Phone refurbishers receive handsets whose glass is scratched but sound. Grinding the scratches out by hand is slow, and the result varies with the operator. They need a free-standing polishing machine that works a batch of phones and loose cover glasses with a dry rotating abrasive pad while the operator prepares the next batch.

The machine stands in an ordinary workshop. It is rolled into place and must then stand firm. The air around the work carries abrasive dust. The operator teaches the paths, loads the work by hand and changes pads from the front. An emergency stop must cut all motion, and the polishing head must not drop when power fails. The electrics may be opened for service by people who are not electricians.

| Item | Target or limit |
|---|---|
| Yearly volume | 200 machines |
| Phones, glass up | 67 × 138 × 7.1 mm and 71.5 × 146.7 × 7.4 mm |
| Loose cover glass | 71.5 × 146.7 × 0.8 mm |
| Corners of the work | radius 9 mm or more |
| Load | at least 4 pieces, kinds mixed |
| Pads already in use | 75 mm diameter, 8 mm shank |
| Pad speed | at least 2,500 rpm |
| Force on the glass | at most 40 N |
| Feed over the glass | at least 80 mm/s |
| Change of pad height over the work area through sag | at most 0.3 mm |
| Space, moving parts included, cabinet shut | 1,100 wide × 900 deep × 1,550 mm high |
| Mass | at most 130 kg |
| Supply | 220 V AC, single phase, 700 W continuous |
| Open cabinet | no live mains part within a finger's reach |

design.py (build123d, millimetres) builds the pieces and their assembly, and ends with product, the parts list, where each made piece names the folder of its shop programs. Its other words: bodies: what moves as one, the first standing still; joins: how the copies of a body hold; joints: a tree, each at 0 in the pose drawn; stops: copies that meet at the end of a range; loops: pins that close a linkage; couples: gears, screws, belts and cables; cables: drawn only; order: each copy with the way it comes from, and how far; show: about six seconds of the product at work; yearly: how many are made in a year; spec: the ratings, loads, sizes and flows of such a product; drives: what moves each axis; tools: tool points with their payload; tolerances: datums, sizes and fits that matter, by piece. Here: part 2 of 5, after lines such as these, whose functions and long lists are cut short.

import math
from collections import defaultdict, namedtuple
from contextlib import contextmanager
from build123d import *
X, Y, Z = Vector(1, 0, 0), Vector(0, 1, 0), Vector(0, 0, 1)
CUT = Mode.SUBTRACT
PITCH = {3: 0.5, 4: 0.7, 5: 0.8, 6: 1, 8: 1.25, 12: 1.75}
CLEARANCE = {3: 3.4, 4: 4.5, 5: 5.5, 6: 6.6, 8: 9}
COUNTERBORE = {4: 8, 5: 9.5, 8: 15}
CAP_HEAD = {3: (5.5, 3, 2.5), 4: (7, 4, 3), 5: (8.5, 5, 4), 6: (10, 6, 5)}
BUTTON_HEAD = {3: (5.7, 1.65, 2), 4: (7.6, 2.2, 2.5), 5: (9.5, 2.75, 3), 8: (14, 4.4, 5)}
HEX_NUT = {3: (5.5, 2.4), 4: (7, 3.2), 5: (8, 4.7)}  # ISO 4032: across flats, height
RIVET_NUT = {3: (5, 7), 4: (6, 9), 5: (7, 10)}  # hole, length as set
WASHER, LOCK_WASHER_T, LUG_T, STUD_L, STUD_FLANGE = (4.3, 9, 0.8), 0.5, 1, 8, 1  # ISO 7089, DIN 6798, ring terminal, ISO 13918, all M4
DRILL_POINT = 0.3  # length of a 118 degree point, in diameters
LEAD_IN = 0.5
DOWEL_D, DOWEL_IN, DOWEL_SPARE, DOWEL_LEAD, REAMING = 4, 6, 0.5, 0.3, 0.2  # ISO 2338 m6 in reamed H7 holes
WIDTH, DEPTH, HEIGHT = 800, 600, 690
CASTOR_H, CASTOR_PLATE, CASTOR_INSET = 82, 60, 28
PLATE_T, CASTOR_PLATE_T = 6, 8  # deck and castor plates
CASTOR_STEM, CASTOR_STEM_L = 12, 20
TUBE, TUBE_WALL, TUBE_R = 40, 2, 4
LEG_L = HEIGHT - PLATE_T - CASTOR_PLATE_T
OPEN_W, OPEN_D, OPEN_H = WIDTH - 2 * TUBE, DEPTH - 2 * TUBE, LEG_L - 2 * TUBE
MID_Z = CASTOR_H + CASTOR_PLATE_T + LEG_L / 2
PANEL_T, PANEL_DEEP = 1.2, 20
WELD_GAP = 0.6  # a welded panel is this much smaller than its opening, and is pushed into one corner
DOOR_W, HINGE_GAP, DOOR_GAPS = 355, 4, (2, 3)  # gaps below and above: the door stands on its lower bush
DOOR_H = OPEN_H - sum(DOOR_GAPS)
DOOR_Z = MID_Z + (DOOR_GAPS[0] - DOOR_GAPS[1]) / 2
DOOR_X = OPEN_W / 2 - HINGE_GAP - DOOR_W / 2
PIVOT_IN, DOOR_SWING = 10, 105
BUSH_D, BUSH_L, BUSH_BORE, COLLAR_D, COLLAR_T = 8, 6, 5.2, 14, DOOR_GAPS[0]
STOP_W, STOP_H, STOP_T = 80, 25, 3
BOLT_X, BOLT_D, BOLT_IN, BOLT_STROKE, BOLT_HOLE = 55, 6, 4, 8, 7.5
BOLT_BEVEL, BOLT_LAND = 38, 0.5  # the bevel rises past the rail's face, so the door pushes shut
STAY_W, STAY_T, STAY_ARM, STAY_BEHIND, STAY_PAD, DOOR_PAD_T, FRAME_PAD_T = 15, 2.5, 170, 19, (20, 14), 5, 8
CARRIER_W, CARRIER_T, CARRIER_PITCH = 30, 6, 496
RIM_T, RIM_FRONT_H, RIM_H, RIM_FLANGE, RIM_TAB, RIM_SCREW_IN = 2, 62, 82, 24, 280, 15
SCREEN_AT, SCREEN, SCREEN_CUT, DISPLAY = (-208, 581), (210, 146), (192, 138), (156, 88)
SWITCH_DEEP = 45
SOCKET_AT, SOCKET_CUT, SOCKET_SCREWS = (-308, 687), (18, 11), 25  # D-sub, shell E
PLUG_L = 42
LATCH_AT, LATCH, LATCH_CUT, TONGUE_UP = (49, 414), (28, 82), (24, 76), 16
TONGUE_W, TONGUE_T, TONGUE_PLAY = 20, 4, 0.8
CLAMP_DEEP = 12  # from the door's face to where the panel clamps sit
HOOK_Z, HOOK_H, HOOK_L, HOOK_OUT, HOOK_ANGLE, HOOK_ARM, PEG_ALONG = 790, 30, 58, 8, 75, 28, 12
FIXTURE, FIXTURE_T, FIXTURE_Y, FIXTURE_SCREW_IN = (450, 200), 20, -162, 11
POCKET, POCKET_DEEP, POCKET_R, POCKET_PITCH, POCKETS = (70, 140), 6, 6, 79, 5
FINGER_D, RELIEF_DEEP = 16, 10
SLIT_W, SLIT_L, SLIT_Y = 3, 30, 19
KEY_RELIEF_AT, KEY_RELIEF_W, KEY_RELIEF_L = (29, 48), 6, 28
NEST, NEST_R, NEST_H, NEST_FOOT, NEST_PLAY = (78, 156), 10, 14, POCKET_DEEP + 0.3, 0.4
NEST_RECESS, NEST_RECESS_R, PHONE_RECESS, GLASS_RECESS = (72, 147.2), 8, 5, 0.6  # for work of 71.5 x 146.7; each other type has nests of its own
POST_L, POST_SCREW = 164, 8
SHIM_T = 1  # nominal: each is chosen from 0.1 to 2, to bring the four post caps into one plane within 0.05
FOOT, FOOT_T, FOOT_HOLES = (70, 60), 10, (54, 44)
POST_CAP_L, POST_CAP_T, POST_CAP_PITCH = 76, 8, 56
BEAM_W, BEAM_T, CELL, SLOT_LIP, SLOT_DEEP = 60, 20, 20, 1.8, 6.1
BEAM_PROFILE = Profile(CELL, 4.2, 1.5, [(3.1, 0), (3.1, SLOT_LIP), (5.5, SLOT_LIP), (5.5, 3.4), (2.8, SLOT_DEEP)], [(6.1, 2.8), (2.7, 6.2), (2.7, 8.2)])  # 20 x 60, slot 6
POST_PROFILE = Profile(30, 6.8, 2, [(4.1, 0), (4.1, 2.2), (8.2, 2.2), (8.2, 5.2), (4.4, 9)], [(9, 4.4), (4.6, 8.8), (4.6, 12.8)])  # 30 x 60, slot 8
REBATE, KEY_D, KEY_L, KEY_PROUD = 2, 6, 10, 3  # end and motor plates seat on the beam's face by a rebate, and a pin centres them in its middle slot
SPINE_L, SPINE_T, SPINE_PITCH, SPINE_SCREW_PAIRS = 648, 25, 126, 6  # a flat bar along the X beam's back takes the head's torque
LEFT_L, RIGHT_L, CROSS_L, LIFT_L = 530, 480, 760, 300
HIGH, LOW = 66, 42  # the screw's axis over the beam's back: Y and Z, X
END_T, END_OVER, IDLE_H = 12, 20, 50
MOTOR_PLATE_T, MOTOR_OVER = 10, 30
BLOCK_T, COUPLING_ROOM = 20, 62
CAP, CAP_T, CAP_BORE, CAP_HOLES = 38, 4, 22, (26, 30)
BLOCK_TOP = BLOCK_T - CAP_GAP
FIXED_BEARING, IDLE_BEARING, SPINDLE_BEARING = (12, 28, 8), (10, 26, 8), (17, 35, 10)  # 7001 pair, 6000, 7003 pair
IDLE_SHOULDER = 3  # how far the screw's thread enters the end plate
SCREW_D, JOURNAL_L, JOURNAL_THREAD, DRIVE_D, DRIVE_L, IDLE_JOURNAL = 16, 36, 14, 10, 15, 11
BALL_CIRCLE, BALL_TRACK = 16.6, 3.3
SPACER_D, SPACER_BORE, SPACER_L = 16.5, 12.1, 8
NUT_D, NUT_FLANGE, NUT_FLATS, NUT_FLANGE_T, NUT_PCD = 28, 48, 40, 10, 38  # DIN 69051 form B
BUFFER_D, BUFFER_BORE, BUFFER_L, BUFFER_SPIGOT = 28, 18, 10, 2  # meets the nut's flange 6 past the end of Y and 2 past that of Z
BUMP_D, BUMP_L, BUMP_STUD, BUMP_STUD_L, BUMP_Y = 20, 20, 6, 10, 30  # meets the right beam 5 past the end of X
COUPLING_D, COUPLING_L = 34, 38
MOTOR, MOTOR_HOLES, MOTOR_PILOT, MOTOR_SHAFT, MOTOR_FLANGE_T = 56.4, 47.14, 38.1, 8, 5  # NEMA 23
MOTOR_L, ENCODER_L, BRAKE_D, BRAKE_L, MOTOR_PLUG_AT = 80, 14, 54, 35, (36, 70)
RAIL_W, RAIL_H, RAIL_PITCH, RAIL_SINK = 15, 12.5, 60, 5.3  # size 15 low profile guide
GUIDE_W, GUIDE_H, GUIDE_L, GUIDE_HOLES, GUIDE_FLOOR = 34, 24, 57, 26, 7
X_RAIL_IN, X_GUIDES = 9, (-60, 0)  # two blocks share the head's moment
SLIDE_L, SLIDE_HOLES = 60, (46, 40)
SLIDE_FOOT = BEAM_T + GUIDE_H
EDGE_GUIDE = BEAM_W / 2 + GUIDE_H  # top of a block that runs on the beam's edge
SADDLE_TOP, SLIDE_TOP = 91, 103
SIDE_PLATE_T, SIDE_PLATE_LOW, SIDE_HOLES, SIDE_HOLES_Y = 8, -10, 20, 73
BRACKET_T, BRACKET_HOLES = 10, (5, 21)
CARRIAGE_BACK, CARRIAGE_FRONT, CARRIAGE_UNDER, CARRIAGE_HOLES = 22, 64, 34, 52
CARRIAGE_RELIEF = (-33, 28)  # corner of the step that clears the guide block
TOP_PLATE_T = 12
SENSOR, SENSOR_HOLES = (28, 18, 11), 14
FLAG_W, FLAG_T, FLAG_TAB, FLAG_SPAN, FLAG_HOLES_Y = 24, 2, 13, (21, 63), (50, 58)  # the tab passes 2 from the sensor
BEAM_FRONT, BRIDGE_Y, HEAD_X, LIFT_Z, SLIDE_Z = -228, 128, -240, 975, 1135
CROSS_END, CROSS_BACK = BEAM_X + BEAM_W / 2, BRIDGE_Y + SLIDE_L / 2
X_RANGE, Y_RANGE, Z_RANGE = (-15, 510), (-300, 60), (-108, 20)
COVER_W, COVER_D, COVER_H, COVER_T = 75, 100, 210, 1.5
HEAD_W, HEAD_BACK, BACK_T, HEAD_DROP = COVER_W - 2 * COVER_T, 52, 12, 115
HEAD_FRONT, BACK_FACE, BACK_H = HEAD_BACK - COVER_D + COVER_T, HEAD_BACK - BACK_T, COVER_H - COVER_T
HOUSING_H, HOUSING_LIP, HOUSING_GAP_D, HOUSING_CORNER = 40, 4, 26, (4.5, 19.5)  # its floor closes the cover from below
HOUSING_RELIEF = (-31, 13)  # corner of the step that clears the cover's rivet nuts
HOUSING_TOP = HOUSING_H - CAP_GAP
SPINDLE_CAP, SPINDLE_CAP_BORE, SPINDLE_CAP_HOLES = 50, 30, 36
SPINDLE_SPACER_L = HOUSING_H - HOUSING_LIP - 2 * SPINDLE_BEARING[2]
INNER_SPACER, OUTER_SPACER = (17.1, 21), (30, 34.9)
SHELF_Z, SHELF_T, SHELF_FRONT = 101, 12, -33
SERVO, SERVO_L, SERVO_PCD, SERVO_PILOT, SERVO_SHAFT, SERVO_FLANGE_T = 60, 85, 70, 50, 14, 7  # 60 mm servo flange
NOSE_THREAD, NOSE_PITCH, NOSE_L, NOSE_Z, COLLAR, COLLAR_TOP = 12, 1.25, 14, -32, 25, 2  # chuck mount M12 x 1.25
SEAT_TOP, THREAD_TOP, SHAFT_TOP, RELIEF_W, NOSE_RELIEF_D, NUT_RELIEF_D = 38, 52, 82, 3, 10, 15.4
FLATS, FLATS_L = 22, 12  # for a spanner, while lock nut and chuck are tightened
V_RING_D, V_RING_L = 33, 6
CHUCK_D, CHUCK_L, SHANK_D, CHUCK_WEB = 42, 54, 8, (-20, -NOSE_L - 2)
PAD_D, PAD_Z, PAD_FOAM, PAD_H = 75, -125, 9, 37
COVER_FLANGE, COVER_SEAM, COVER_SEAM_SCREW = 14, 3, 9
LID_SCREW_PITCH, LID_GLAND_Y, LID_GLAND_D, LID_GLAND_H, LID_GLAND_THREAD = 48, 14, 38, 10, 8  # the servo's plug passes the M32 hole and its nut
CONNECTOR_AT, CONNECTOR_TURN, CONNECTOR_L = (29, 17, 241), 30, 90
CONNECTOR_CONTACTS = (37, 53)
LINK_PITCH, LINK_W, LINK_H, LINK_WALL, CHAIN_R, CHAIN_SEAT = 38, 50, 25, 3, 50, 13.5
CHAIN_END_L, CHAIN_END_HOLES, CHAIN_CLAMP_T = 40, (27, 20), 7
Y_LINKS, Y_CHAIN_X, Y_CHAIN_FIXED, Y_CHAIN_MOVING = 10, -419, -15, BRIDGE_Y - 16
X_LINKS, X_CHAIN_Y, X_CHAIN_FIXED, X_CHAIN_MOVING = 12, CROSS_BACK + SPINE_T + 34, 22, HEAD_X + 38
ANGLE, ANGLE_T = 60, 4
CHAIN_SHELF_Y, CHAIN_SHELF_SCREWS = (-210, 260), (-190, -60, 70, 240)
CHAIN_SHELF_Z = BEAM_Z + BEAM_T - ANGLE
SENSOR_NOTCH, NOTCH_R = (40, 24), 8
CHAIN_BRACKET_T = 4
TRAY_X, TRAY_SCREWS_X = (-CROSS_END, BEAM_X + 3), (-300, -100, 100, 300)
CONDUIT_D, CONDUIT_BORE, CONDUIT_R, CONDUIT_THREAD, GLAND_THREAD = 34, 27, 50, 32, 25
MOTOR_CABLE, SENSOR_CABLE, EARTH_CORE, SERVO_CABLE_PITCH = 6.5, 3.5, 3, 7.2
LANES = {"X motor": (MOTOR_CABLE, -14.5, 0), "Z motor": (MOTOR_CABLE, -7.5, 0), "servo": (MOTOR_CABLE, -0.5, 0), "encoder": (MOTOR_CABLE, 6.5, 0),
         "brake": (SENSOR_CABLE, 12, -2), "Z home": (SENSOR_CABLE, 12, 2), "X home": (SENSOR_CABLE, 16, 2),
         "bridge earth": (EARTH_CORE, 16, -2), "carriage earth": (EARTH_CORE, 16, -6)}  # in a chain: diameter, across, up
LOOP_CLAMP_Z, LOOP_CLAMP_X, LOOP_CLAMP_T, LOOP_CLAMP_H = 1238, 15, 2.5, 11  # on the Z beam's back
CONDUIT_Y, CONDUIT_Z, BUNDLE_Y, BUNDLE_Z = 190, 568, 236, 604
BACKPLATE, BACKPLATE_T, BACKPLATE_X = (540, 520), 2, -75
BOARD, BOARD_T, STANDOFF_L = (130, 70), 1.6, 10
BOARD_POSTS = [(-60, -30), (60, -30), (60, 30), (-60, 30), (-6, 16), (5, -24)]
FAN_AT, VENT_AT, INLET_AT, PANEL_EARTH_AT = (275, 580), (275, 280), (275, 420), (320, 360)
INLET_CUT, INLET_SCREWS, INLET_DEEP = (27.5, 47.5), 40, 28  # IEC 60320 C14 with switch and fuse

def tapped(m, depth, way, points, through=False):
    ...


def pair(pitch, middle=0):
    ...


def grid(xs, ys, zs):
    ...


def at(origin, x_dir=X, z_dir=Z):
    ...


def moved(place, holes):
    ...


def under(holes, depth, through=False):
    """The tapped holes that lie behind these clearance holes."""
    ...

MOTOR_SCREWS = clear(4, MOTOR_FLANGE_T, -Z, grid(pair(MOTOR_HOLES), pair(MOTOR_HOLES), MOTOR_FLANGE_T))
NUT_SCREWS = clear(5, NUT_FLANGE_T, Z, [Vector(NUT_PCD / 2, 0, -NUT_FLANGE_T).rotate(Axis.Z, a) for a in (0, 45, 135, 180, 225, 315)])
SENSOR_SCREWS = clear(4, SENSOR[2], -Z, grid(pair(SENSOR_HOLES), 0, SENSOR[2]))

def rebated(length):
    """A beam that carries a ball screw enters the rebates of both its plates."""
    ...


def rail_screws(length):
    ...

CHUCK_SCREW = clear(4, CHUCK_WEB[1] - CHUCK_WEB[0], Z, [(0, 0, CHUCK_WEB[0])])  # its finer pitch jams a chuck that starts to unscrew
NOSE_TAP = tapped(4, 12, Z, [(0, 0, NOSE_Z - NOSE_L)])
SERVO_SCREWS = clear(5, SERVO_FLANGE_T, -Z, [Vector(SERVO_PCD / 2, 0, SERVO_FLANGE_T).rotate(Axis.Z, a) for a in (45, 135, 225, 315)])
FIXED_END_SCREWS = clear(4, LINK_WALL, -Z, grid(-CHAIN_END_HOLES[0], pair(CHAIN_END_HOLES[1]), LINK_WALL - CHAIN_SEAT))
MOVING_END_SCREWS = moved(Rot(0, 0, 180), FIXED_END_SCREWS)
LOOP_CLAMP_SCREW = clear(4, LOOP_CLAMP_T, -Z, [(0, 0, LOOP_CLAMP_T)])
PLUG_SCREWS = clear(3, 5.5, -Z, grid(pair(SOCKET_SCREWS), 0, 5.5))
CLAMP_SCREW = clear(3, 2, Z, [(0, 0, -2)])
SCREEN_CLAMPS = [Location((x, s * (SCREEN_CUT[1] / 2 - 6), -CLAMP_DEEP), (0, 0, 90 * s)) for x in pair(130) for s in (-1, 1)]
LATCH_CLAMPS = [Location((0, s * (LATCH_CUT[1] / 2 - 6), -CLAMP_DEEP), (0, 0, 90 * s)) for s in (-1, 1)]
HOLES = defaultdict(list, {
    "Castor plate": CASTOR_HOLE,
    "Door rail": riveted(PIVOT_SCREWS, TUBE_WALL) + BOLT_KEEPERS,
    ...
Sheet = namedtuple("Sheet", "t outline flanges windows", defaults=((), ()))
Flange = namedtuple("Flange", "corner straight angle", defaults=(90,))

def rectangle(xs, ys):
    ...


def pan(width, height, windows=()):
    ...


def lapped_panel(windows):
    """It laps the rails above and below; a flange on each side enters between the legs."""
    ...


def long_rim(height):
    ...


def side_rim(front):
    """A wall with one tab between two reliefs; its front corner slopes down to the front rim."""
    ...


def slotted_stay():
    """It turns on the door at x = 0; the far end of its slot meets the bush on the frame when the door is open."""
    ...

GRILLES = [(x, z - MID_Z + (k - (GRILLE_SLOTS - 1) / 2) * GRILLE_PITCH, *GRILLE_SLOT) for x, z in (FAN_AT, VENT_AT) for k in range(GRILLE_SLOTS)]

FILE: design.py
SHEETS = {
    "Castor plate": Sheet(CASTOR_PLATE_T, rectangle(pair(CASTOR_PLATE), pair(CASTOR_PLATE))),
    "Deck": Sheet(PLATE_T, rectangle(pair(WIDTH), pair(DEPTH))),
    "Door stop": Sheet(STOP_T, rectangle(pair(STOP_W), (0, STOP_H))),
    "Door pad": Sheet(DOOR_PAD_T, rectangle(*map(pair, STAY_PAD))),
    "Frame pad": Sheet(FRAME_PAD_T, rectangle(*map(pair, STAY_PAD))),
    "Door stay": slotted_stay(),
    "Left panel": pan(OPEN_D - WELD_GAP, OPEN_H - WELD_GAP),
    "Right panel": pan(OPEN_D - WELD_GAP, OPEN_H - WELD_GAP),
    "Rear panel": lapped_panel(GRILLES + [(INLET_AT[0], INLET_AT[1] - MID_Z, *INLET_CUT)]),
    "Floor panel": pan(OPEN_W - WELD_GAP, OPEN_D - WELD_GAP),
    "Left door": pan(DOOR_W, DOOR_H, [(-DOOR_X - x, z - DOOR_Z, *size) for (x, z), size in ((SCREEN_AT, SCREEN_CUT), (SOCKET_AT, SOCKET_CUT))]),
    "Right door": pan(DOOR_W, DOOR_H, [(DOOR_X - LATCH_AT[0], LATCH_AT[1] - DOOR_Z, *LATCH_CUT)]),
    "Front rim": long_rim(RIM_FRONT_H),
    "Rear rim": long_rim(RIM_H),
    "Left rim": side_rim(-1),
    "Right rim": side_rim(1),
    "Pendant hook": Sheet(RIM_T, rectangle((0, HOOK_L), pair(HOOK_H)), [Flange(3, HOOK_ARM, HOOK_ANGLE)]),
    "Electrical plate": Sheet(BACKPLATE_T, rectangle(*map(pair, BACKPLATE))),
    "Bearing cap": Sheet(CAP_T, rectangle(pair(CAP), pair(CAP + 2))),
    "Spindle cap": Sheet(CAP_T, rectangle(pair(SPINDLE_CAP), pair(SPINDLE_CAP))),
    "Sensor flag": Sheet(FLAG_T, rectangle(pair(FLAG_W), (FLAG_SPAN[0] + 2 * FLAG_T, FLAG_SPAN[1])), [Flange(0, FLAG_TAB - 2 * FLAG_T)]),
    "Spindle cover": Sheet(COVER_T, rectangle(pair(HEAD_W - 4 * COVER_T), (0, BACK_H - 2 * COVER_T)), [Flange(k, COVER_FLANGE - 2 * COVER_T) for k in (1, 3, 2)]),
    "Cover side": Sheet(COVER_T, rectangle((HEAD_BACK - COVER_D + COVER_SEAM, HEAD_BACK), (0, BACK_H))),
    "Cover lid": Sheet(COVER_T, rectangle(pair(COVER_W), (HEAD_BACK - COVER_D, HEAD_BACK))),
    "Foot shim": Sheet(SHIM_T, rectangle(*map(pair, FOOT))),
    "Y chain bracket": Sheet(CHAIN_BRACKET_T, rectangle((2 * CHAIN_BRACKET_T, ANGLE), pair(SLIDE_L)), [Flange(3, 22)]),
    "X chain bracket": Sheet(CHAIN_BRACKET_T, rectangle(pair(SLIDE_L), (-8, X_CHAIN_Y + LINK_W / 2 - CROSS_BACK))),
}


# ---------------------------------------------------------------- features
def block(xs, ys, zs, mode=Mode.ADD):
    with Locations((sum(xs) / 2, sum(ys) / 2, sum(zs) / 2)):
        Box(abs(xs[1] - xs[0]), abs(ys[1] - ys[0]), abs(zs[1] - zs[0]), mode=mode)


def rod(d, zs, spots=((0, 0),), mode=Mode.ADD):
    with Locations(*[(s[0], s[1], sum(zs) / 2) for s in spots]):
        Cylinder(d / 2, abs(zs[1] - zs[0]), mode=mode)


def slab(size, radius, zs, spots=((0, 0),), mode=Mode.ADD):
    """A rounded rectangle, extruded between two heights."""
    with BuildSketch(Plane.XY.offset(zs[0])) as outline:
        with Locations(*[s[:2] for s in spots]):
            RectangleRounded(*size, radius)
    extrude(outline.sketch, zs[1] - zs[0], mode=mode)


def hexagon(flats, zs, mode=Mode.ADD):
    with BuildSketch(Plane.XY.offset(zs[0])) as outline:
        RegularPolygon(flats / 2, 6, major_radius=False)
    extrude(outline.sketch, zs[1] - zs[0], mode=mode)


def half_section(points):
    """The section of a round piece, from (diameter, z) corners."""
    with BuildSketch(Plane.XZ) as section:
        with BuildLine():
            Polyline(*[(d / 2, z) for d, z in points], close=True)
        make_face()
    return section.sketch


def hole_size(hole):
    return CLEARANCE[hole.size] if hole.kind == "clear" else RIVET_NUT[hole.size][0] if hole.kind == "rivet" else hole.size


def drill(holes):
    """Cuts holes; those of one size are one feature."""
    alike = defaultdict(list)
    for h in holes:
        alike[h._replace(at=None, way=None)].append(Plane(h.at, z_dir=-h.way).location)
    for h, mouths in alike.items():
        radius = hole_size(h) / 2
        with Locations(*mouths):
            if h.sink:
                Cylinder(COUNTERBORE[h.size] / 2, 2 * h.sink, mode=CUT)
            rod(2 * radius, (-h.depth, 0), mode=CUT)
            if h.kind in ("seat", "dowel"):
                lead = LEAD_IN if h.kind == "seat" else DOWEL_LEAD
                Cone(radius - lead, radius + lead, 2 * lead, align=(Align.CENTER, Align.CENTER, Align.MAX), mode=CUT)
            if h.kind == "dowel" and not h.through:
                rod(h.size - REAMING, (-h.depth - DOWEL_SPARE, 0), mode=CUT)
            if h.kind == "tap" and not h.through:
                core, floor = h.size - PITCH[h.size], h.depth + 3 * PITCH[h.size]
                rod(core, (-floor, 0), mode=CUT)
                with Locations((0, 0, -floor)):
                    Cone(0, core / 2, DRILL_POINT * core, align=(Align.CENTER, Align.CENTER, Align.MAX), mode=CUT)


def flange_edge(sheet, flange):
    """Where a flange's edge starts, its direction, its length and the way out of the sheet."""
    start, end = Vector(sheet.outline[flange.corner]), Vector(sheet.outline[(flange.corner + 1) % len(sheet.outline)])
    along = (end - start).normalized()
    return start, along, (end - start).length, along.cross(Z)


def sheet_metal(name):
    sheet = SHEETS[name]
    with BuildPart() as piece:
        with BuildSketch():
            Polygon(*sheet.outline, align=None)
            for x, y, width, height in sheet.windows:
                with Locations((x, y)):
                    Rectangle(width, height, mode=CUT)
        extrude(amount=sheet.t)
        for flange in sheet.flanges:
            start, along, length, out = flange_edge(sheet, flange)
            with BuildSketch(Plane(start, x_dir=out, z_dir=-along)):
                with BuildLine():
                    outer = CenterArc((0, 2 * sheet.t), 2 * sheet.t, -90, flange.angle)
                    inner = CenterArc((0, 2 * sheet.t), sheet.t, -90, flange.angle)
                    leg = (outer % 1) * flange.straight
                    Polyline(outer @ 1, outer @ 1 + leg, inner @ 1 + leg, inner @ 1)
                    Line(outer @ 0, inner @ 0)
                make_face()
            extrude(amount=length, dir=along)
        drill(HOLES[name])
    return piece.part


def machined(name, xs, ys, zs, step=None):
    """A squared block, with a milled step if it has one, and its holes."""
    with BuildPart() as piece:
        with BuildSketch(Plane.XY.offset(zs[0])):
            Polygon(*rectangle(xs, ys), align=None)
        extrude(amount=zs[1] - zs[0])
        if step:
            block(*step, mode=CUT)
        drill(HOLES[name])
    return piece.part


def sleeve(bore, outside, length):
    with BuildPart() as piece:
        with BuildSketch():
            Circle(outside / 2)
            Circle(bore / 2, mode=CUT)
        extrude(amount=length)
    return piece.part


def square_tube(length, holes=()):
    with BuildPart() as piece:
        with BuildSketch(Plane.YZ):
            RectangleRounded(TUBE, TUBE, TUBE_R)
            RectangleRounded(TUBE - 2 * TUBE_WALL, TUBE - 2 * TUBE_WALL, TUBE_R - TUBE_WALL, mode=CUT)
        extrude(amount=length / 2, both=True)
        drill(holes)
    return piece.part


def slotted_section(profile):
    """A row of square cells, each with a core and a slot in every free side, and a void between each two."""
    cells, half = BEAM_W // profile.cell, profile.cell / 2
    upper = profile.void + [(-x, y) for x, y in reversed(profile.void)]
    mouths = ([Location(((k - (cells - 1) / 2) * profile.cell, -s * half), 90 - 90 * s) for k in range(cells) for s in (-1, 1)]
              + [Location((s * BEAM_W / 2, 0), 90 * s) for s in (-1, 1)])
    with BuildSketch() as section:
        RectangleRounded(BEAM_W, profile.cell, profile.corner)
        with Locations(*mouths):
            Polygon(*profile.slot, *[(-x, y) for x, y in reversed(profile.slot)], align=None, mode=CUT)
        with GridLocations(profile.cell, 0, cells - 1, 1):
            Polygon(*upper, *[(-x, -y) for x, y in upper], align=None, mode=CUT)
        with GridLocations(profile.cell, 0, cells, 1):
            Circle(profile.core / 2, mode=CUT)
    return section.sketch


def extrusion(name, span, profile=BEAM_PROFILE, middle=BEAM_T / 2):
    with BuildPart() as piece:
        extrude(Pos(0, middle, span[0]) * slotted_section(profile), span[1] - span[0])
        drill(HOLES[name])
    return piece.part


def angle_bar(name, span, notch=None):
    with BuildPart() as piece:
        with BuildSketch(Plane.YZ.offset(span[0])):
            Polygon((0, 0), (ANGLE, 0), (ANGLE, ANGLE_T), (ANGLE_T, ANGLE_T), (ANGLE_T, ANGLE), (0, ANGLE), align=None)
        extrude(amount=span[1] - span[0])
        if notch:
            with BuildSketch(Plane.XZ):
                with Locations((sum(notch[0]) / 2, ANGLE)):
                    RectangleRounded(SENSOR_NOTCH[0], 2 * SENSOR_NOTCH[1], NOTCH_R)
            extrude(amount=-ANGLE_T, mode=CUT)
        drill(HOLES[name])
    return piece.part


# ---------------------------------------------------------------- made pieces: sheet metal
def make_castor_plate():
    return sheet_metal("Castor plate")


def make_deck():
    return sheet_metal("Deck")


def make_door_stop():
    return sheet_metal("Door stop")


def make_door_pad():
    return sheet_metal("Door pad")


def make_frame_pad():
    return sheet_metal("Frame pad")


def make_door_stay():
    return sheet_metal("Door stay")


def make_left_panel():
    return sheet_metal("Left panel")


def make_right_panel():
    return sheet_metal("Right panel")


def make_rear_panel():
    return sheet_metal("Rear panel")


def make_floor_panel():
    return sheet_metal("Floor panel")


def make_left_door():
    return sheet_metal("Left door")


def make_right_door():
    return sheet_metal("Right door")


def make_front_rim():
    return sheet_metal("Front rim")


def make_rear_rim():
    return sheet_metal("Rear rim")


def make_left_rim():
    return sheet_metal("Left rim")


def make_right_rim():
    return sheet_metal("Right rim")


def make_pendant_hook():
    return sheet_metal("Pendant hook")


def make_electrical_plate():
    return sheet_metal("Electrical plate")


def make_bearing_cap():
    return sheet_metal("Bearing cap")


def make_spindle_cap():
    return sheet_metal("Spindle cap")


def make_sensor_flag():
    return sheet_metal("Sensor flag")


def make_spindle_cover():
    return sheet_metal("Spindle cover")


def make_cover_side():
    return sheet_metal("Cover side")


def make_cover_lid():
    return sheet_metal("Cover lid")


def make_foot_shim():
    return sheet_metal("Foot shim")


def make_y_chain_bracket():
    return sheet_metal("Y chain bracket")


def make_x_chain_bracket():
    return sheet_metal("X chain bracket")


# ---------------------------------------------------------------- made pieces: frame and fixture
def make_leg():
    return square_tube(LEG_L)


def make_door_rail():
    return square_tube(OPEN_W, HOLES["Door rail"])


def make_rear_rail():
    return square_tube(OPEN_W, HOLES["Rear rail"])


def make_side_rail():
    return square_tube(OPEN_D)


def make_plate_carrier():
    return machined("Plate carrier", pair(OPEN_W), pair(CARRIER_W), pair(CARRIER_T))


def make_pivot_bush():
    with BuildPart() as bush:
        revolve(half_section([(BUSH_BORE, 0), (COLLAR_D, 0), (COLLAR_D, COLLAR_T), (BUSH_D, COLLAR_T), (BUSH_D, BUSH_L), (BUSH_BORE, BUSH_L)]), Axis.Z)
    return bush.part


def make_fixture():
    top = Plane.XY.offset(FIXTURE_T)
    with BuildPart() as fixture:
        with BuildSketch():
            Rectangle(*FIXTURE)
        extrude(amount=FIXTURE_T)
        with BuildSketch(top):
            with GridLocations(POCKET_PITCH, 0, POCKETS, 1):
                RectangleRounded(*POCKET, POCKET_R)
        extrude(amount=-POCKET_DEEP, mode=CUT)
        with BuildSketch(top):  # finger reliefs, two blind slits and a relief at one side
            with GridLocations(POCKET_PITCH, 0, POCKETS, 1):
                with GridLocations(0, POCKET[1], 1, 2):
                    Circle(FINGER_D / 2)
                with GridLocations(0, 2 * SLIT_Y, 1, 2):
                    SlotOverall(SLIT_L, SLIT_W, rotation=90)
                with Locations(KEY_RELIEF_AT):
                    SlotOverall(KEY_RELIEF_L, KEY_RELIEF_W, rotation=90)
        extrude(amount=-RELIEF_DEEP, mode=CUT)
        drill(HOLES["Fixture"])
    return fixture.part


def nest(recess):
    with BuildPart() as piece:
        slab([v - NEST_PLAY for v in POCKET], POCKET_R, (0, NEST_FOOT))
        slab(NEST, NEST_R, (NEST_FOOT, NEST_H))
        slab(NEST_RECESS, NEST_RECESS_R, (NEST_H - recess, NEST_H), mode=CUT)
    return piece.part


def make_phone_nest():
    return nest(PHONE_RECESS)


def make_glass_nest():
    return nest(GLASS_RECESS)


def make_interface_board():
    with BuildPart() as board:
        with BuildSketch():
            Rectangle(*BOARD)
            with Locations(*BOARD_POSTS):
                Circle(3.2 / 2, mode=CUT)
        extrude(amount=BOARD_T)
    return board.part


# ---------------------------------------------------------------- made pieces: gantry
ACROSS, ALONG = pair(BEAM_W), pair(SLIDE_L)
BRACKET_SPAN = (-SLIDE_L / 2, SLIDE_L / 2 + BRACKET_T)
BRACKET_STEP = (ACROSS, ALONG, (BRACKET_T, BRACKET_T + BEAM_W))
CARRIAGE_STEP = ((-EDGE_GUIDE, CARRIAGE_RELIEF[0]), (CARRIAGE_BACK, CARRIAGE_RELIEF[1]), ALONG)
END_REBATE, MOTOR_REBATE = (ACROSS, (0, BEAM_T), (-REBATE, 0)), (ACROSS, (0, BEAM_T), (0, REBATE))
SHELF_NOTCH = (pair(SENSOR_NOTCH[0], BRIDGE_Y + Y_RANGE[1]), (0, ANGLE_T), (ANGLE - SENSOR_NOTCH[1], ANGLE))


def make_post():
    return extrusion("Post", (0, POST_L), POST_PROFILE, 0)


def make_post_foot():
    return machined("Post foot", *map(pair, FOOT), (0, FOOT_T))


def make_post_cap():
    return machined("Post cap", ACROSS, pair(POST_CAP_L), (0, POST_CAP_T))


def make_left_beam():
    return extrusion("Left beam", rebated(LEFT_L))


def make_right_beam():
    return extrusion("Right beam", (0, RIGHT_L))


def make_x_beam():
    return extrusion("X beam", rebated(CROSS_L))


def make_x_spine():
    return machined("X spine", pair(SPINE_L), (0, SPINE_T), ACROSS)


def make_z_beam():
    return extrusion("Z beam", rebated(LIFT_L))


def make_end_plate():
    return machined("End plate", ACROSS, (0, HIGH + END_OVER), (-END_T, 0), END_REBATE)


def make_z_end_plate():
    return machined("Z end plate", ACROSS, (0, HIGH + END_OVER), (-END_T, 0), END_REBATE)


def make_x_end_plate():
    return machined("X end plate", ACROSS, (0, LOW + END_OVER), (-END_T, 0), END_REBATE)


def make_idle_end_plate():
    return machined("Idle end plate", ACROSS, (0, IDLE_H), (-END_T, 0))


def make_motor_plate():
    return machined("Motor plate", ACROSS, (0, HIGH + MOTOR_OVER), (0, MOTOR_PLATE_T), MOTOR_REBATE)


def make_x_motor_plate():
    return machined("X motor plate", ACROSS, (0, LOW + MOTOR_OVER), (0, MOTOR_PLATE_T), MOTOR_REBATE)


def make_bearing_block():
    return machined("Bearing block", ACROSS, (BEAM_T, HIGH + END_OVER), (0, BLOCK_TOP))


def make_x_bearing_block():
    return machined("X bearing block", ACROSS, (BEAM_T, LOW + END_OVER), (0, BLOCK_TOP))


def make_screw_spacer():
    return sleeve(SPACER_BORE, SPACER_D, SPACER_L)


def make_saddle():
    return machined("Saddle", (-EDGE_GUIDE, BEAM_W / 2), (SLIDE_FOOT, SADDLE_TOP), ALONG)


def make_side_plate():
    return machined("Side plate", (-SIDE_PLATE_T, 0), (SIDE_PLATE_LOW, SADDLE_TOP), ALONG)


def make_riser():
    return machined("Riser", ACROSS, (SLIDE_FOOT, SADDLE_TOP), BRACKET_SPAN)


def make_beam_bracket():
    return machined("Beam bracket", ACROSS, BRACKET_SPAN, (0, BRACKET_T + BEAM_W), BRACKET_STEP)


def make_carriage():
    return machined("Carriage", (-EDGE_GUIDE, CARRIAGE_UNDER), (CARRIAGE_BACK, CARRIAGE_FRONT), ALONG, CARRIAGE_STEP)


def make_top_plate():
    return machined("Top plate", (-TOP_PLATE_T, 0), (-BRACKET_T, CARRIAGE_FRONT), (X_GUIDES[0] - SLIDE_L / 2, SLIDE_L / 2))


def make_slide():
    return machined("Slide", ACROSS, (SLIDE_FOOT, SLIDE_TOP), ALONG)


def make_chain_shelf():
    return angle_bar("Chain shelf", CHAIN_SHELF_Y, SHELF_NOTCH)


def make_chain_tray():
    return angle_bar("Chain tray", TRAY_X)


# ---------------------------------------------------------------- made pieces: spindle
HOUSING_OUTLINE = [(-HEAD_W / 2 + HOUSING_CORNER[0], HEAD_FRONT), (HEAD_W / 2 - HOUSING_CORNER[0], HEAD_FRONT), (HEAD_W / 2, HEAD_FRONT + HOUSING_CORNER[1]),
                   (HEAD_W / 2, BACK_FACE), (-HEAD_W / 2, BACK_FACE), (-HEAD_W / 2, HEAD_FRONT + HOUSING_CORNER[1])]
HOUSING_STEP = (pair(HEAD_W), (HEAD_FRONT, HOUSING_RELIEF[0]), (HOUSING_RELIEF[1], HOUSING_TOP))


def make_back_plate():
    return machined("Back plate", pair(HEAD_W), (BACK_FACE, HEAD_BACK), (0, BACK_H))


def make_motor_shelf():
    return machined("Motor shelf", pair(HEAD_W - 2), (SHELF_FRONT, BACK_FACE), (SHELF_Z, SHELF_Z + SHELF_T))


def make_spindle_housing():
    with BuildPart() as housing:
        with BuildSketch():
            Polygon(*HOUSING_OUTLINE, align=None)
        extrude(amount=HOUSING_TOP)
        block(*HOUSING_STEP, CUT)
        drill(HOLES["Spindle housing"])
    return housing.part


def make_spindle_shaft():
    journal, shoulder, tip = SPINDLE_BEARING[0], INNER_SPACER[1], NOSE_Z - NOSE_L
    with BuildPart() as shaft:
        revolve(half_section([
            (0, tip), (NOSE_THREAD - 2, tip), (NOSE_THREAD, tip + 1), (NOSE_THREAD, NOSE_Z - RELIEF_W), (NOSE_RELIEF_D, NOSE_Z - RELIEF_W), (NOSE_RELIEF_D, NOSE_Z),
            (COLLAR, NOSE_Z), (COLLAR, COLLAR_TOP), (shoulder, HOUSING_LIP), (journal, HOUSING_LIP), (journal, SEAT_TOP),
            (NUT_RELIEF_D, SEAT_TOP), (NUT_RELIEF_D, SEAT_TOP + RELIEF_W), (journal, SEAT_TOP + RELIEF_W), (journal, THREAD_TOP - 1), (journal - 2, THREAD_TOP),
            (SERVO_SHAFT, THREAD_TOP), (SERVO_SHAFT, SHAFT_TOP - LEAD_IN), (SERVO_SHAFT - 2 * LEAD_IN, SHAFT_TOP), (0, SHAFT_TOP)]), Axis.Z)
        for side in (-1, 1):
            block(pair(COLLAR), (side * FLATS / 2, side * COLLAR), (NOSE_Z, NOSE_Z + FLATS_L), CUT)
        drill(NOSE_TAP)
    return shaft.part


def make_inner_spacer():
    return sleeve(*INNER_SPACER, SPINDLE_SPACER_L)


def make_outer_spacer():
    return sleeve(*OUTER_SPACER, SPINDLE_SPACER_L)

# ---------------------------------------------------------------- bought: fasteners and bearings
def make_cap_screw(m, length):
    head, height, key = CAP_HEAD[m]
    with BuildPart() as screw:
        revolve(half_section([(0, -length), (0.8 * m, -length), (m, 0.1 * m - length), (m, 0), (head, 0), (head, height), (0, height)]), Axis.Z)
        hexagon(key, (0.45 * height, height), CUT)
    return screw.part


def make_button_screw(m, length):
    head, height, key = BUTTON_HEAD[m]
    with BuildPart() as screw:
        revolve(half_section([(0, -length), (m, -length), (m, 0), (head, 0), (0.92 * head, 0.45 * height), (0.5 * head, height), (0, height)]), Axis.Z)
        hexagon(key, (0.35 * height, height), CUT)
    return screw.part


def make_dowel(d, length):
    end = 0.1 * d
    with BuildPart() as pin:
        revolve(half_section([(0, 0), (d - 2 * end, 0), (d, end), (d, length - end), (d - 2 * end, length), (0, length)]), Axis.Z)
    return pin.part


def make_nut(m):
    flats, height = HEX_NUT[m]
    with BuildPart() as nut:
        hexagon(flats, (0, height))
        Hole(m / 2)
    return nut.part


def make_rivet_nut(m, wall):  # as set, bulged behind the wall; its small head sinks flush and is left off
    body, length = RIVET_NUT[m]
    with BuildPart() as nut:
        rod(body, (-length, 0))
        rod(body + 2, (-wall - 1.2, -wall))
        Hole(m / 2)
    return nut.part


def make_weld_stud():
    with BuildPart() as stud:
        rod(5.5, (0, STUD_FLANGE))
        rod(4, (0, STUD_L))
    return stud.part


def make_washer():
    return sleeve(*WASHER)


def make_toothed_washer():
    return sleeve(4.3, 8, LOCK_WASHER_T)


def make_slot_nut(m):
    """z = 0 is the face of the extrusion."""
    flank = [(3.3, -5.3), (4.8, -3.8), (4.8, -SLOT_LIP), (2.9, -SLOT_LIP), (2.9, -0.4)]
    with BuildPart() as nut:
        with BuildSketch(Plane.YZ):
            Polygon(*flank, *[(-y, z) for y, z in reversed(flank)], align=None)
        extrude(amount=5, both=True)
        rod(m, (-6, 0), mode=CUT)
    return nut.part


def make_inner_ring(bore, outside, width):
    return sleeve(bore, bore + 0.32 * (outside - bore), width)


def make_outer_ring(bore, outside, width):
    return sleeve(bore + 0.32 * (outside - bore) + 0.1, outside, width)


def make_v_ring():
    """It turns with the shaft and flings off dust; z = 0 is the housing's floor, which its lip presses on."""
    bore = COLLAR - 0.4
    with BuildPart() as ring:
        revolve(half_section([(bore, -V_RING_L), (V_RING_D - 2, -V_RING_L), (V_RING_D, -3), (COLLAR + 3, -2.8), (V_RING_D + 2, -0.5), (V_RING_D + 1, 0.2),
                              (bore, -2.2)]), Axis.Z)
    return ring.part


def make_circlip():
    with BuildPart() as clip:
        rod(12.6, (0, 1))
        block(pair(7), (4.5, 8), (0, 1))
        rod(9.6, (0, 1), mode=CUT)
        block(pair(1.5), (0, 9), (0, 1), CUT)
    return clip.part


def make_lock_nut(thread, nose, outside, length):
    with BuildPart() as nut:
        revolve(half_section([(thread, 0), (nose, 0), (nose, 1), (outside, 1), (outside, length), (thread, length)]), Axis.Z)
        with PolarLocations(outside / 2, 4):
            block(pair(3), pair(3), (0, length), CUT)
    return nut.part


def make_standoff():
    with BuildPart() as post:
        hexagon(5.5, (0, STANDOFF_L))
        rod(3, (-5, 0))
        rod(3, (STANDOFF_L - 6, STANDOFF_L), mode=CUT)
    return post.part


# ---------------------------------------------------------------- bought: guides and drives
def rail_section(play):
    flank = [(7.5, 0), (7.5, 4), (5.8, 5.5), (5.8, 8), (7.5, 9.5), (7.5, 11.5), (6.5, RAIL_H + play)]
    with BuildSketch(Plane.YZ) as section:
        Polygon(*[(y + play, z) for y, z in flank], *[(-y - play, z) for y, z in reversed(flank)], align=None)
    return section.sketch


def make_rail(length):
    with BuildPart() as rail:
        extrude(rail_section(0), length / 2, both=True)
        drill(rail_screws(length))
    return rail.part


GUIDE_TAPS = tapped(4, 6.5, -Z, grid(pair(GUIDE_HOLES), pair(GUIDE_HOLES), GUIDE_H), True)


def make_guide_block():
    with BuildPart() as guide:
        block(pair(40), pair(GUIDE_W), (4.5, GUIDE_H))
        block(pair(GUIDE_L), pair(GUIDE_W - 1), (4.5, GUIDE_H - 1))  # end caps with wipers
        extrude(rail_section(0.05), GUIDE_L, both=True, mode=CUT)
        drill(GUIDE_TAPS)
    return guide.part


def thread_length(beam):
    return beam - COUPLING_ROOM - 2 * FIXED_BEARING[2] + IDLE_SHOULDER


def make_ball_screw(beam, lead):
    """z = 0 is the shoulder for the fixed bearings."""
    end, fixed, idle = -thread_length(beam), FIXED_BEARING[0], IDLE_BEARING[0]
    groove, tip, top = end - IDLE_BEARING[2], end - IDLE_JOURNAL, JOURNAL_L + DRIVE_L
    with BuildPart() as track:
        with BuildLine():
            Helix(lead, lead, BALL_CIRCLE / 2)
        with BuildSketch(Plane.XZ):
            with Locations((BALL_CIRCLE / 2, 0)):
                Circle(BALL_TRACK / 2)
        sweep(is_frenet=True)
    with BuildPart() as screw:
        revolve(half_section([
            (0, tip), (idle - 1, tip), (idle, tip + LEAD_IN), (idle, groove - 1.1), (9.6, groove - 1.1), (9.6, groove), (idle, groove), (idle, end),
            (SCREW_D - 2, end), (SCREW_D, end + 1), (SCREW_D, 0), (fixed, 0), (fixed, JOURNAL_L), (DRIVE_D, JOURNAL_L), (DRIVE_D, top - LEAD_IN),
            (DRIVE_D - 1, top), (0, top)]), Axis.Z)
        with Locations(*[(0, 0, z) for z in range(end + IDLE_SHOULDER, -IDLE_SHOULDER - lead, lead)]):
            add(track.part, rotation=(0, 0, 90), mode=CUT)
    return screw.part


def make_ball_nut(length):
    with BuildPart() as nut:
        rod(NUT_FLANGE, (-NUT_FLANGE_T, 0))
        block(pair(NUT_FLANGE), pair(NUT_FLATS), (-NUT_FLANGE_T, 0), Mode.INTERSECT)
        rod(NUT_D - 0.04, (0, length - NUT_FLANGE_T))
        chamfer(nut.edges().sort_by(Axis.Z)[-1], 0.8)
        rod(SCREW_D + 0.1, (-NUT_FLANGE_T, length), mode=CUT)
        drill(NUT_SCREWS)
    return nut.part


def make_screw_buffer():
    spigot = IDLE_BEARING[1] + 0.2
    with BuildPart() as buffer:
        revolve(half_section([(BUFFER_BORE, -BUFFER_SPIGOT), (spigot, -BUFFER_SPIGOT), (spigot, 0), (BUFFER_D, 0), (BUFFER_D, BUFFER_L), (BUFFER_BORE, BUFFER_L)]), Axis.Z)
    return buffer.part


def make_bump_stud():
    with BuildPart() as stud:
        rod(BUMP_D, (0, 2))
        rod(BUMP_STUD, (-BUMP_STUD_L, 0))
    return stud.part


def make_bump_stop():
    with BuildPart() as stop:
        rod(BUMP_D, (2, BUMP_L))
        fillet(stop.edges().sort_by(Axis.Z)[-1], 2)
    return stop.part


def make_coupling(driven, driving):
    """Two slit clamp hubs with pockets for their screws, and the flexing element between them."""
    with BuildPart() as coupling:
        revolve(half_section([(driven, 0), (COUPLING_D, 0), (COUPLING_D, 13), (COUPLING_D - 4, 13), (COUPLING_D - 4, 15), (COUPLING_D, 15), (COUPLING_D, 23),
                              (COUPLING_D - 4, 23), (COUPLING_D - 4, 25), (COUPLING_D, 25), (COUPLING_D, COUPLING_L), (driving, COUPLING_L), (driving, 25),
                              (16, 25), (16, 13), (driven, 13)]), Axis.Z)
        for z in (6, COUPLING_L - 6):
            block((0, COUPLING_D), pair(1), pair(12, z), CUT)
            with Locations(at((11.5, 12, z), X, Y)):
                Cylinder(3.5, 10, mode=CUT)
    return coupling.part


def motor_section(z, side, corner, screws, relief):
    with BuildSketch(Plane.XY.offset(z)) as section:
        Rectangle(side, side)
        chamfer(section.vertices(), corner)
        with Locations(*[(h.at.X, h.at.Y) for h in screws]):
            Circle(relief, mode=CUT)
        if relief > 4:
            with Locations(*[(h.at.X + math.copysign(relief, h.at.X), h.at.Y + math.copysign(relief, h.at.Y)) for h in screws]):
                RectangleRounded(4 * relief, 4 * relief, relief, mode=CUT)
    return section.sketch


def stepper_front(length):
    """Flange, pilot and body of a NEMA 23 motor, whose shaft points to -z."""
    extrude(motor_section(0, MOTOR, 2, MOTOR_SCREWS, 2.55), MOTOR_FLANGE_T)
    extrude(motor_section(MOTOR_FLANGE_T, MOTOR, 2, MOTOR_SCREWS, 4.5), length - MOTOR_FLANGE_T)
    rod(MOTOR_PILOT, (-1.6, 0))
    rod(MOTOR_SHAFT + 0.1, (-2, 8.1), mode=CUT)


def stepper_socket():
    block(pair(18), (-MOTOR_PLUG_AT[0], -MOTOR / 2), pair(10, MOTOR_PLUG_AT[1]))


def make_axis_motor():
    with BuildPart() as motor:
        stepper_front(MOTOR_L)
        extrude(motor_section(MOTOR_L, MOTOR - 1, 2, MOTOR_SCREWS, 4.5), ENCODER_L)
        stepper_socket()
    return motor.part


def make_z_motor_flange():
    with BuildPart() as flange:
        stepper_front(10)
    return flange.part


def make_z_motor_stator():
    with BuildPart() as stator:
        extrude(motor_section(10, MOTOR, 2, MOTOR_SCREWS, 4.5), MOTOR_L - 25)
    return stator.part


def make_z_motor_brake():
    with BuildPart() as brake:
        extrude(motor_section(MOTOR_L - 15, MOTOR, 2, MOTOR_SCREWS, 4.5), 15)  # the motor's rear cap
        stepper_socket()
        rod(BRAKE_D, (MOTOR_L, MOTOR_L + 4))
        rod(BRAKE_D - 16, (MOTOR_L, MOTOR_L + 12))  # friction disc, between three pillars
        with PolarLocations(BRAKE_D / 2 - 4, 3, 30):
            rod(6, (MOTOR_L, MOTOR_L + 12))
        rod(BRAKE_D, (MOTOR_L + 12, MOTOR_L + BRAKE_L))
        chamfer(brake.edges().sort_by(Axis.Z)[-1], 1)
        rod(16, (MOTOR_L + BRAKE_L - 5, MOTOR_L + BRAKE_L), mode=CUT)
    return brake.part


def make_stepper_shaft():
    with BuildPart() as shaft:
        rod(MOTOR_SHAFT, (-21, 8))
        block(pair(MOTOR_SHAFT), (3.5, 5), (-21, -6), CUT)
    return shaft.part


def make_spindle_motor():
    with BuildPart() as motor:
        extrude(motor_section(0, SERVO, 2, SERVO_SCREWS, 2.75), SERVO_FLANGE_T)
        extrude(motor_section(SERVO_FLANGE_T, SERVO, 2, SERVO_SCREWS, 5), SERVO_L - 25 - SERVO_FLANGE_T)
        extrude(motor_section(SERVO_L - 25, SERVO - 2, 2, SERVO_SCREWS, 5), 25)  # encoder cover
        rod(SERVO_PILOT - 0.04, (-3, 0))
        rod(SERVO_SHAFT + 0.1, (-3, 12.1), mode=CUT)
    return motor.part


def make_spindle_motor_shaft():
    with BuildPart() as shaft:
        rod(SERVO_SHAFT, (-30, 12))
    return shaft.part


def make_chuck():
    with BuildPart() as chuck:
        revolve(half_section([(NOSE_THREAD, 0), (CHUCK_D - 5, 0), (CHUCK_D, -3), (CHUCK_D, -28), (CHUCK_D - 6, -32), (31, -32), (31, -43), (21, -49), (17, -49),
                              (12, -CHUCK_L), (SHANK_D, -CHUCK_L), (SHANK_D, CHUCK_WEB[0]), (0, CHUCK_WEB[0]), (0, CHUCK_WEB[1]), (NOSE_THREAD, CHUCK_WEB[1])]), Axis.Z)
        drill(CHUCK_SCREW)
        with PolarLocations(0, 3, 30):
            with Locations(at((14, 0, -38), Y, X)):  # holes for the key
                Cylinder(2.75, 8, mode=CUT)
            block((0, 10), pair(3), (-CHUCK_L, -49), CUT)  # gaps between the jaws
        with PolarLocations(CHUCK_D / 2 + 0.6, 12):
            rod(2.4, (-25, -6), mode=CUT)
    return chuck.part


def make_pad_foam():
    with BuildPart() as foam:
        rod(PAD_D, (0, PAD_FOAM))
        fillet(foam.edges().sort_by(Axis.Z)[0], 1.5)
    return foam.part


def make_pad_back():
    with BuildPart() as back:
        with BuildSketch(Plane.XZ):
            with BuildLine():
                Polyline((20, PAD_FOAM + 9), (PAD_D / 2, PAD_FOAM + 3), (PAD_D / 2, PAD_FOAM), (0, PAD_FOAM), (0, PAD_H), (12, PAD_H), (13.5, PAD_FOAM + 17))
                RadiusArc((13.5, PAD_FOAM + 17), (20, PAD_FOAM + 9), -9)
            make_face()
        revolve(axis=Axis.Z)
    return back.part


def make_pad_shank():
    with BuildPart() as shank:
        rod(SHANK_D, (PAD_H, PAD_H + 27))
        rod(16, (PAD_H, PAD_H + 1.5))
    return shank.part


def make_home_sensor():
    with BuildPart() as sensor:
        slab(SENSOR[:2], 1.5, (0, SENSOR[2]))
        drill(SENSOR_SCREWS)
    return sensor.part


# ---------------------------------------------------------------- bought: cable ways
LINK_INSIDE = LINK_W / 2 - 2 * LINK_WALL


def chain_cheeks(pin, other_end, outer):
    """Two side plates, round about a pivot: the outer pair has the eyes, the inner pair the pins."""
    for side in (-1, 1):
        ys = (LINK_W / 2 - LINK_WALL, LINK_W / 2) if outer else (LINK_INSIDE, LINK_W / 2 - LINK_WALL - 0.2)
        block((pin, other_end), [side * y for y in ys], pair(LINK_H))
        with Locations(at((pin, 0, 0), X, Y * side)):
            rod(LINK_H, ys)
            rod(8.3 if outer else 8, (ys[0], LINK_W / 2), mode=CUT if outer else Mode.ADD)


def make_chain_link():
    with BuildPart() as link:
        block(pair(LINK_PITCH - LINK_H - 0.6, LINK_PITCH / 2), pair(LINK_W), pair(LINK_H))
        block((1, LINK_PITCH - 1), pair(2 * LINK_INSIDE - 0.6), (-LINK_H / 2, 0))  # the bar outside the bend is nearly closed
        block((6.5, LINK_PITCH - 6.5), pair(2 * LINK_INSIDE - 0.6), (0, LINK_H / 2))
        block((0, LINK_PITCH), pair(2 * LINK_INSIDE), pair(LINK_H - 4), CUT)
        chain_cheeks(0, LINK_PITCH / 2, True)
        chain_cheeks(LINK_PITCH, LINK_PITCH / 2, False)
    return link.part


def make_chain_end(way):
    """The fixed end lies toward -x of its pivot, the moving end toward +x."""
    span = (way * (LINK_H / 2 + 0.3), way * CHAIN_END_L)
    with BuildPart() as end:
        block(span, pair(LINK_W), (-CHAIN_SEAT, LINK_H / 2))
        block(span, pair(2 * LINK_INSIDE), (LINK_WALL - CHAIN_SEAT, LINK_H), CUT)
        chain_cheeks(0, way * LINK_PITCH / 2, way > 0)
        drill(MOVING_END_SCREWS if way > 0 else FIXED_END_SCREWS)
    return end.part


def make_chain_clamp():
    """The strain relief of a chain end: a split block, closed on the cables."""
    with BuildPart() as clamp:
        block(pair(CHAIN_CLAMP_T), pair(2 * LINK_INSIDE), pair(2 * (CHAIN_SEAT - LINK_WALL)))
        with BuildSketch(Plane.YZ):
            for d, across, up in LANES.values():
                with Locations((across, up)):
                    Circle(d / 2)
        extrude(amount=CHAIN_CLAMP_T, both=True, mode=CUT)
    return clamp.part


def make_loop_clamp():
    with BuildPart() as clamp:
        with BuildSketch(Plane.XZ):
            with Locations((LOOP_CLAMP_X, LOOP_CLAMP_H / 2)):
                RectangleRounded(LOOP_CLAMP_H + SERVO_CABLE_PITCH, LOOP_CLAMP_H, 5)
                with GridLocations(SERVO_CABLE_PITCH, 0, 2, 1):
                    Circle(MOTOR_CABLE / 2, mode=CUT)
        extrude(amount=6, both=True)
        block((-6, LOOP_CLAMP_X - 6), pair(12), (0, LOOP_CLAMP_T))
        drill(LOOP_CLAMP_SCREW)
    return clamp.part


CONDUIT_PATH = [(-WIDTH / 2 - 5, CONDUIT_Y, CONDUIT_Z), (-478, CONDUIT_Y, CONDUIT_Z), (-473, CONDUIT_Y, 700), (Y_CHAIN_X, CONDUIT_Y, 868), (Y_CHAIN_X, CONDUIT_Y, CHAIN_SHELF_Z - 5)]


def make_conduit():
    with BuildPart() as conduit:
        with BuildLine():
            FilletPolyline(*[Vector(p) - Vector(CONDUIT_PATH[0]) for p in CONDUIT_PATH], radius=CONDUIT_R)
        with BuildSketch(Plane.YZ):
            Circle(CONDUIT_D / 2)
            Circle(CONDUIT_D / 2 - 1.5, mode=CUT)
        sweep()
    return conduit.part


def make_conduit_fitting():
    with BuildPart() as fitting:
        revolve(half_section([(CONDUIT_BORE, -11), (CONDUIT_THREAD, -11), (CONDUIT_THREAD, 0), (CONDUIT_D + 6, 0), (CONDUIT_D + 5, 16), (CONDUIT_D, 16),
                              (CONDUIT_D, 5), (CONDUIT_BORE, 5)]), Axis.Z)
    return fitting.part


def make_cable_gland():
    with BuildPart() as gland:
        revolve(half_section([(0, -11), (GLAND_THREAD, -11), (GLAND_THREAD, 0), (27, 0), (27, 14), (21, 20), (0, 20)]), Axis.Z)
        hexagon(29, (0, 5))
        rod(18, (-11, 6), mode=CUT)
        rod(MOTOR_CABLE, (0, 20), grid(0, pair(SERVO_CABLE_PITCH), 0), CUT)  # the insert, tightened on both cables
    return gland.part


def make_servo_connector():
    with BuildPart() as connector:
        for z, size in ((0, (17, 10)), (14, (25, 20)), (CONNECTOR_L - 14, (25, 20)), (CONNECTOR_L, (17, 10))):
            with BuildSketch(Plane.XY.offset(z)):
                RectangleRounded(*size, 4.5)
        loft(ruled=True)
        rod(MOTOR_CABLE, (0, CONNECTOR_L), grid(pair(SERVO_CABLE_PITCH), 0, 0), CUT)
        slab((27, 22), 5.5, CONNECTOR_CONTACTS)
    return connector.part


def make_ring_nut(thread):
    with BuildPart() as nut:
        hexagon(thread + 6, (0, 5))
        Hole(thread / 2)
    return nut.part


def make_split_gland():
    """Its two halves close round the servo's cables behind their plug."""
    with BuildPart() as gland:
        revolve(half_section([(0, -LID_GLAND_THREAD), (CONDUIT_THREAD, -LID_GLAND_THREAD), (CONDUIT_THREAD, 0), (LID_GLAND_D, 0), (LID_GLAND_D, 4),
                              (LID_GLAND_D - 14, LID_GLAND_H), (0, LID_GLAND_H)]), Axis.Z)
        rod(MOTOR_CABLE, (-LID_GLAND_THREAD, LID_GLAND_H), grid(pair(SERVO_CABLE_PITCH), 0, 0), CUT)
        block(pair(LID_GLAND_D), pair(0.5), (1, LID_GLAND_H), CUT)
    return gland.part


# ---------------------------------------------------------------- bought: castors and door fittings
WHEEL_D, WHEEL_W, WHEEL_AT = 50, 22, (48, 0, 26)


def make_castor_body():
    with BuildPart() as body:
        with BuildSketch(Plane.XZ):
            with BuildLine():
                Polyline((23, CASTOR_H - 4), (0, CASTOR_H - 4), (0, 14), (26, 14))
                ThreePointArc((26, 14), (31, 38), (23, CASTOR_H - 4))
            make_face()
        revolve(axis=Axis.Z)
        with BuildSketch(Plane.XZ) as fork:
            Polygon((10, 14), (57, 14), (57, 46), (37, 70), (10, 70), align=None)
            fillet(fork.vertices().sort_by(Axis.X)[-3:], 8)
        extrude(amount=17, both=True)
        with Locations(at(WHEEL_AT, X, Y)):
            rod(WHEEL_D + 3, pair(WHEEL_W + 2), mode=CUT)
            rod(8, pair(37))
        block((-35, -8), pair(70), (42, 58), CUT)  # window for the thumb wheel
        rod(45, (42, 58), mode=CUT)
        hexagon(46, (CASTOR_H - 4, CASTOR_H))
        rod(CASTOR_STEM, (CASTOR_H, CASTOR_H + CASTOR_STEM_L))
    return body.part


def make_castor_wheel():
    with BuildPart() as wheel:
        rod(WHEEL_D, pair(WHEEL_W))
        fillet(wheel.edges().filter_by(GeomType.CIRCLE), 3)
        Hole(4)
    return wheel.part


def make_castor_foot():
    with BuildPart() as foot:
        revolve(half_section([(0, 0), (44, 0), (44, 9), (38, 14), (0, 14)]), Axis.Z)
    return foot.part


def make_castor_thumb_wheel():
    with BuildPart() as wheel:
        rod(43, (47, 56))
        with PolarLocations(22.5, 12):
            rod(6, (47, 56), mode=CUT)
        rod(18, (42, 58))
    return wheel.part


BOLT_KNOB_Z, BOLT_KNOB_D = 36, 5  # z = 0 is the face of the door rail
BOLT_TAP = tapped(3, BOLT_D, -Y, [(0, BOLT_D / 2, BOLT_KNOB_Z)], True)


def make_bolt_case():
    with BuildPart() as case:
        block(pair(16), (PANEL_T - PIVOT_IN, 5), (8, 64))
        rod(BOLT_D + 0.2, (8, 64), mode=CUT)
        block(pair(BOLT_KNOB_D + 0.2), (0, 5), (BOLT_KNOB_Z - BOLT_KNOB_D / 2, BOLT_KNOB_Z + BOLT_STROKE + BOLT_KNOB_D / 2), CUT)
    return case.part


def make_bolt_pin():
    with BuildPart() as pin:
        rod(BOLT_D, (-BOLT_IN, 62))
        with Locations(Location((0, BOLT_LAND - BOLT_D / 2, -BOLT_IN), (BOLT_BEVEL, 0, 0))):
            block(pair(2 * BOLT_D), (0, 2 * BOLT_D), (-BOLT_D, 0), CUT)
        drill(BOLT_TAP)
    return pin.part


def make_bolt_knob():
    with BuildPart() as knob:
        rod(BOLT_KNOB_D, (0, 15))
        rod(3, (-5, 0))
    return knob.part


def clamp_taps(places):
    return [h for place in places for h in under(moved(place, CLAMP_SCREW), 7.5, True)]


def make_panel_clamp():
    with BuildPart() as clamp:
        block((-4, 12), pair(12), (-2, 0))
        block((8, 12), pair(12), (0, CLAMP_DEEP - PANEL_T))
        drill(CLAMP_SCREW)
    return clamp.part


def make_latch():
    with BuildPart() as latch:
        slab(LATCH, 2, (0, 4))
        chamfer(latch.edges().group_by(Axis.Z)[-1], 1)
        slab((20, 46), 1, (3, 4), [(0, 13)], CUT)
        slab((18.5, 44.5), 1, (3, 4), [(0, 13)])  # the handle, folded in
        slab((18, 20), 1, (2, 4), [(0, -22)], CUT)
        block(*(pair(v - 0.4) for v in LATCH_CUT), (-CLAMP_DEEP, 0))
        rod(8.1, (-CLAMP_DEEP, -2), [(0, TONGUE_UP)], CUT)
        drill(clamp_taps(LATCH_CLAMPS))
    return latch.part


def make_latch_button():
    with BuildPart() as button:
        slab((17.5, 19.5), 1, (2, 5), [(0, -22)])
    return button.part


def make_latch_tongue():
    with BuildPart() as tongue:
        rod(8, (-PANEL_DEEP - 1, -2.1))
        slab((LATCH_AT[0] + 18, TONGUE_W), 4, (-PANEL_DEEP - TONGUE_PLAY - TONGUE_T, -PANEL_DEEP - TONGUE_PLAY), [(-LATCH_AT[0] / 2 - 1, 0)])
    return tongue.part


def make_touchscreen():
    with BuildPart() as screen:
        slab(SCREEN, 5, (0, 6))
        chamfer(screen.edges().group_by(Axis.Z)[-1], 2)
        slab((DISPLAY[0] + 22, DISPLAY[1] + 22), 3, (5.5, 6), mode=CUT)
        block(*map(pair, DISPLAY), (4, 6), CUT)
        block(*(pair(v - 0.6) for v in SCREEN_CUT), (-CLAMP_DEEP, 0))
        slab((170, 108), 4, (-34, -CLAMP_DEEP))
        drill(clamp_taps(SCREEN_CLAMPS))
    return screen.part


def make_glass(size):
    with BuildPart() as glass:
        block(*map(pair, size), (0, 1))
    return glass.part


def make_switch_body():
    with BuildPart() as body:
        revolve(half_section([(0, -16), (22, -16), (22, 0), (29, 0), (29, 9), (27, 11), (23.2, 11), (23.2, 2), (0, 2)]), Axis.Z)
        slab((17, 13), 2, (-SWITCH_DEEP, -16))  # contact block
    return body.part


def make_button_cap():
    with BuildPart() as cap:
        rod(23, (5, 13))
        fillet(cap.edges().sort_by(Axis.Z)[-1], 1.5)
    return cap.part


def make_stop_mushroom():
    with BuildPart() as cap:
        revolve(half_section([(0, 6), (23, 6), (23, 18), (40, 20), (40, 27), (36, 30), (20, 32), (0, 32)]), Axis.Z)
    return cap.part


def make_selector_knob():
    with BuildPart() as knob:
        revolve(half_section([(0, 2.1), (23, 2.1), (23, 11.2), (27, 11.2), (26, 15), (0, 15)]), Axis.Z)
        slab((8, 30), 3, (13, 26))
    return knob.part


def make_pendant_socket():
    with BuildPart() as socket:
        slab((33, 14), 2, (-PANEL_T - 4, -PANEL_T))
        slab([v - 0.5 for v in SOCKET_CUT], 2, (-14, 0))
        rod(3, (-6, 0), grid(pair(SOCKET_SCREWS), 0, 0), CUT)
    return socket.part


def make_pendant_plug():
    with BuildPart() as plug:
        slab((35, 16), 3, (0, 24))
        for side in (-1, 1):
            block((side * 9.3, side * 18), pair(6.4), (PLUG_SCREWS[0].depth, 24), CUT)
        with BuildSketch(Plane.XY.offset(24)):
            RectangleRounded(18.4, 15, 3)
        with BuildSketch(Plane.XY.offset(PLUG_L)):
            RectangleRounded(11, 11, 4)
        loft()
        drill(PLUG_SCREWS)
    return plug.part


PENDANT_DISPLAY, PENDANT_DISPLAY_Y, KEYPAD, KEYPAD_Y = (70, 54), -46, (66, 102), -155
